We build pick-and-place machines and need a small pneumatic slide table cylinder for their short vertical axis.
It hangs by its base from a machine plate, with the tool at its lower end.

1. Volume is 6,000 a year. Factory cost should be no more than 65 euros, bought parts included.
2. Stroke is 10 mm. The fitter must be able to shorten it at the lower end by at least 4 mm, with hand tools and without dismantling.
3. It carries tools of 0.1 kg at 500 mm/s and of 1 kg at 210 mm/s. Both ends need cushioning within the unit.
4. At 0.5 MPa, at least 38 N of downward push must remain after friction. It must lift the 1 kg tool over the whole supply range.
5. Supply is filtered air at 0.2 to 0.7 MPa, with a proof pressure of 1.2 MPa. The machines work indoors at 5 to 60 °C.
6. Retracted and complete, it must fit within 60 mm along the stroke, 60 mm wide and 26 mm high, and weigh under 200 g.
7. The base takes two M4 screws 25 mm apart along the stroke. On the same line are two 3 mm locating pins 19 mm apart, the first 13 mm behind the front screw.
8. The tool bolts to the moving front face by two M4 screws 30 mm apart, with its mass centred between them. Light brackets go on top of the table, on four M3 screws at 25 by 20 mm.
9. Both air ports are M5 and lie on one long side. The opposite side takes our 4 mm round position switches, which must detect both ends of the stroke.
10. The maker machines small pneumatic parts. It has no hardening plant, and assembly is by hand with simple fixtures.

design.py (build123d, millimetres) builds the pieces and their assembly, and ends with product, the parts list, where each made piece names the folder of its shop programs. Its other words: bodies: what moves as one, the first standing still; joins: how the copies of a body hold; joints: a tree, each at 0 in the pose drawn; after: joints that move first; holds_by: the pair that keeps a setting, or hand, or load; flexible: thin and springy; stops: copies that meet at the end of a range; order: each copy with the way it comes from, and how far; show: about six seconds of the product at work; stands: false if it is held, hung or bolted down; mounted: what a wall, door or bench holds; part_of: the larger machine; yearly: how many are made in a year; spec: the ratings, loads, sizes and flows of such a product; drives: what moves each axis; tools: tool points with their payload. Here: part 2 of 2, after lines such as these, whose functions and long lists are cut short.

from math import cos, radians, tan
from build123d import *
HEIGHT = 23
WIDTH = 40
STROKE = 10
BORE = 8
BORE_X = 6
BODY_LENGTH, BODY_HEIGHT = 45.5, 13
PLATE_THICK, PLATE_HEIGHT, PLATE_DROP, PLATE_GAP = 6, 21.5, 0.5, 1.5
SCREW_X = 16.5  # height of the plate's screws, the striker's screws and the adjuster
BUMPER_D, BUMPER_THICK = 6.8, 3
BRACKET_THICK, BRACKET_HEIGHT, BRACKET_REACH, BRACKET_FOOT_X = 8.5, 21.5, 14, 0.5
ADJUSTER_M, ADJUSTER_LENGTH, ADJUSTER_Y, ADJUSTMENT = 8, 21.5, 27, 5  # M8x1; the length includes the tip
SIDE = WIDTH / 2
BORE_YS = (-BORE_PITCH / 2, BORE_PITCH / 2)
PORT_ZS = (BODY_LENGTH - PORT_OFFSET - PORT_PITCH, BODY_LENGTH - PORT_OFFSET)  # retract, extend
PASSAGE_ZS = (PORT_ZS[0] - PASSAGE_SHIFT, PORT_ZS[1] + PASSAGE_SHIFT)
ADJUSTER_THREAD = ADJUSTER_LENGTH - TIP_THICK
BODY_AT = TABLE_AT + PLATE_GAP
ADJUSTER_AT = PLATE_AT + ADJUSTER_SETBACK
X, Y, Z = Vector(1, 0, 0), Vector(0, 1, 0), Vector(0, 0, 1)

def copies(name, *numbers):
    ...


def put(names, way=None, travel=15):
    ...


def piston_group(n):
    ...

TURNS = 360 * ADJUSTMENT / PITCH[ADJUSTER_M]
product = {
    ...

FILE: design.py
    "order": [
        # The cylinder is closed and tested for leaks first.
        put(["Body-1"]),
        *[step for n in (1, 2) for step in (
            piston_group(n), put([f"@piston {n}"], Z, 50),
            {"group": f"front cover {n}", "steps": [put([f"Front cover-{n}"]), put([f"O-ring-{n}"], Z), put([f"Rod seal-{n}"], -Z)]}, put([f"@front cover {n}"], -Z, 25), put([f"Retaining ring-{n}"], -Z),
            {"group": f"back cover {n}", "steps": [put([f"Back cover-{n}"]), put([f"O-ring-{n + 2}"], -Z)]}, put([f"@back cover {n}"], Z), put([f"Retaining ring-{n + 2}"], Z))],
        # The carriage keeps its balls in their cage, and slides onto the rail once that is screwed down.
        put(["Rail-1"], X), put(copies("Rail screw", 1, 2, 3), X), put(["Carriage-1"], Z, 45),
        # The set screws at first only keep the gib in. With the table on, they get 0.2 N m, front one first; the carriage's screws are tightened last.
        {"group": "table", "steps": [put(["Table-1"]), put(["Gib-1"], -X), put(copies("Set screw", 1, 2, 3), -Y)]},
        put(["@table"], X), put(copies("Carriage screw", 1, 2, 3, 4), X),
        {"group": "plate", "steps": [put(["End plate-1"]), put(copies("Floating joint", 1, 2), Z)]},
        put(["@plate"], -Z), put(copies("Plate screw", 1, 2), -Z), put(copies("Joint screw", 1, 2), -Z),
        put(["Striker-1"], Y), put(copies("Stopper screw", 3, 4), Y, 20), put(["Stopper bracket-1"], Y), put(copies("Stopper screw", 1, 2), Y, 20),
        {"group": "adjuster", "steps": [put(["Adjuster-1"]), put(["Adjuster tip-1"], Z)]}, put(["@adjuster"], -Z, 25), put(["Lock nut-1"], -Z),
    ],
    "show": [*[{"move": {"stroke": to}, "seconds": seconds} for seconds in (0.9, 0.35, 0.35) for to in (STROKE, 0)],
             {"move": {"lock nut": -TURNS}, "seconds": 0.5}, {"move": {"stopper setting": TURNS}, "seconds": 0.5},
             *[{"move": {"stroke": to}, "seconds": 0.45} for to in (STROKE - ADJUSTMENT, 0)],
             {"move": {"stopper setting": 0}, "seconds": 0.5}, {"move": {"lock nut": 0}, "seconds": 0.5}],
    "stands": False,
    "mounted": ["Body-1"],
    "part_of": "pick-and-place machine",
    "spec": {
        "size": [HEIGHT, WIDTH + BRACKET_REACH, PLATE_THICK + PLATE_GAP + BODY_LENGTH],
        "grams": 160,
        "mates": [["Body-1", "M5"], ["Body-1", "M4"], ["Table-1", "M3"], ["End plate-1", "M4"]],
        "work": [{"drive": "stroke", "by": "fluid", "out": "stroke", "travel": STROKE, "newtons": 38, "rated": 51}],  # the least that friction may leave at 0.5 MPa
        # Proof pressure, full push, and the rated blow of 0.025 J on the stopper with the full push and 1 kg behind it
        "loads": [{"in": "Body-1", "bar": 12}, {"joint": "stroke", "newtons": 71},
                  *[{"on": copy, "newtons": 210, "way": [0, 0, way], "at": [SCREW_X, ADJUSTER_Y, ADJUSTER_AT + z]}
                    for copy, way, z in (("Adjuster-1", -1, ADJUSTER_THREAD), ("Striker-1", 1, ADJUSTER_LENGTH + STROKE))]],
        # Each port ends in two shut chambers; "out" is a point in the one farther from it
        "flows": [{"of": "air", "bar": 7, "in": [BORE_X, SIDE - 1, BODY_AT + port], "out": [BORE_X, BORE_YS[0] + (BORE + BUMPER_D) / 4, BODY_AT + passage]} for port, passage in zip(PORT_ZS, PASSAGE_ZS)],
    },
}
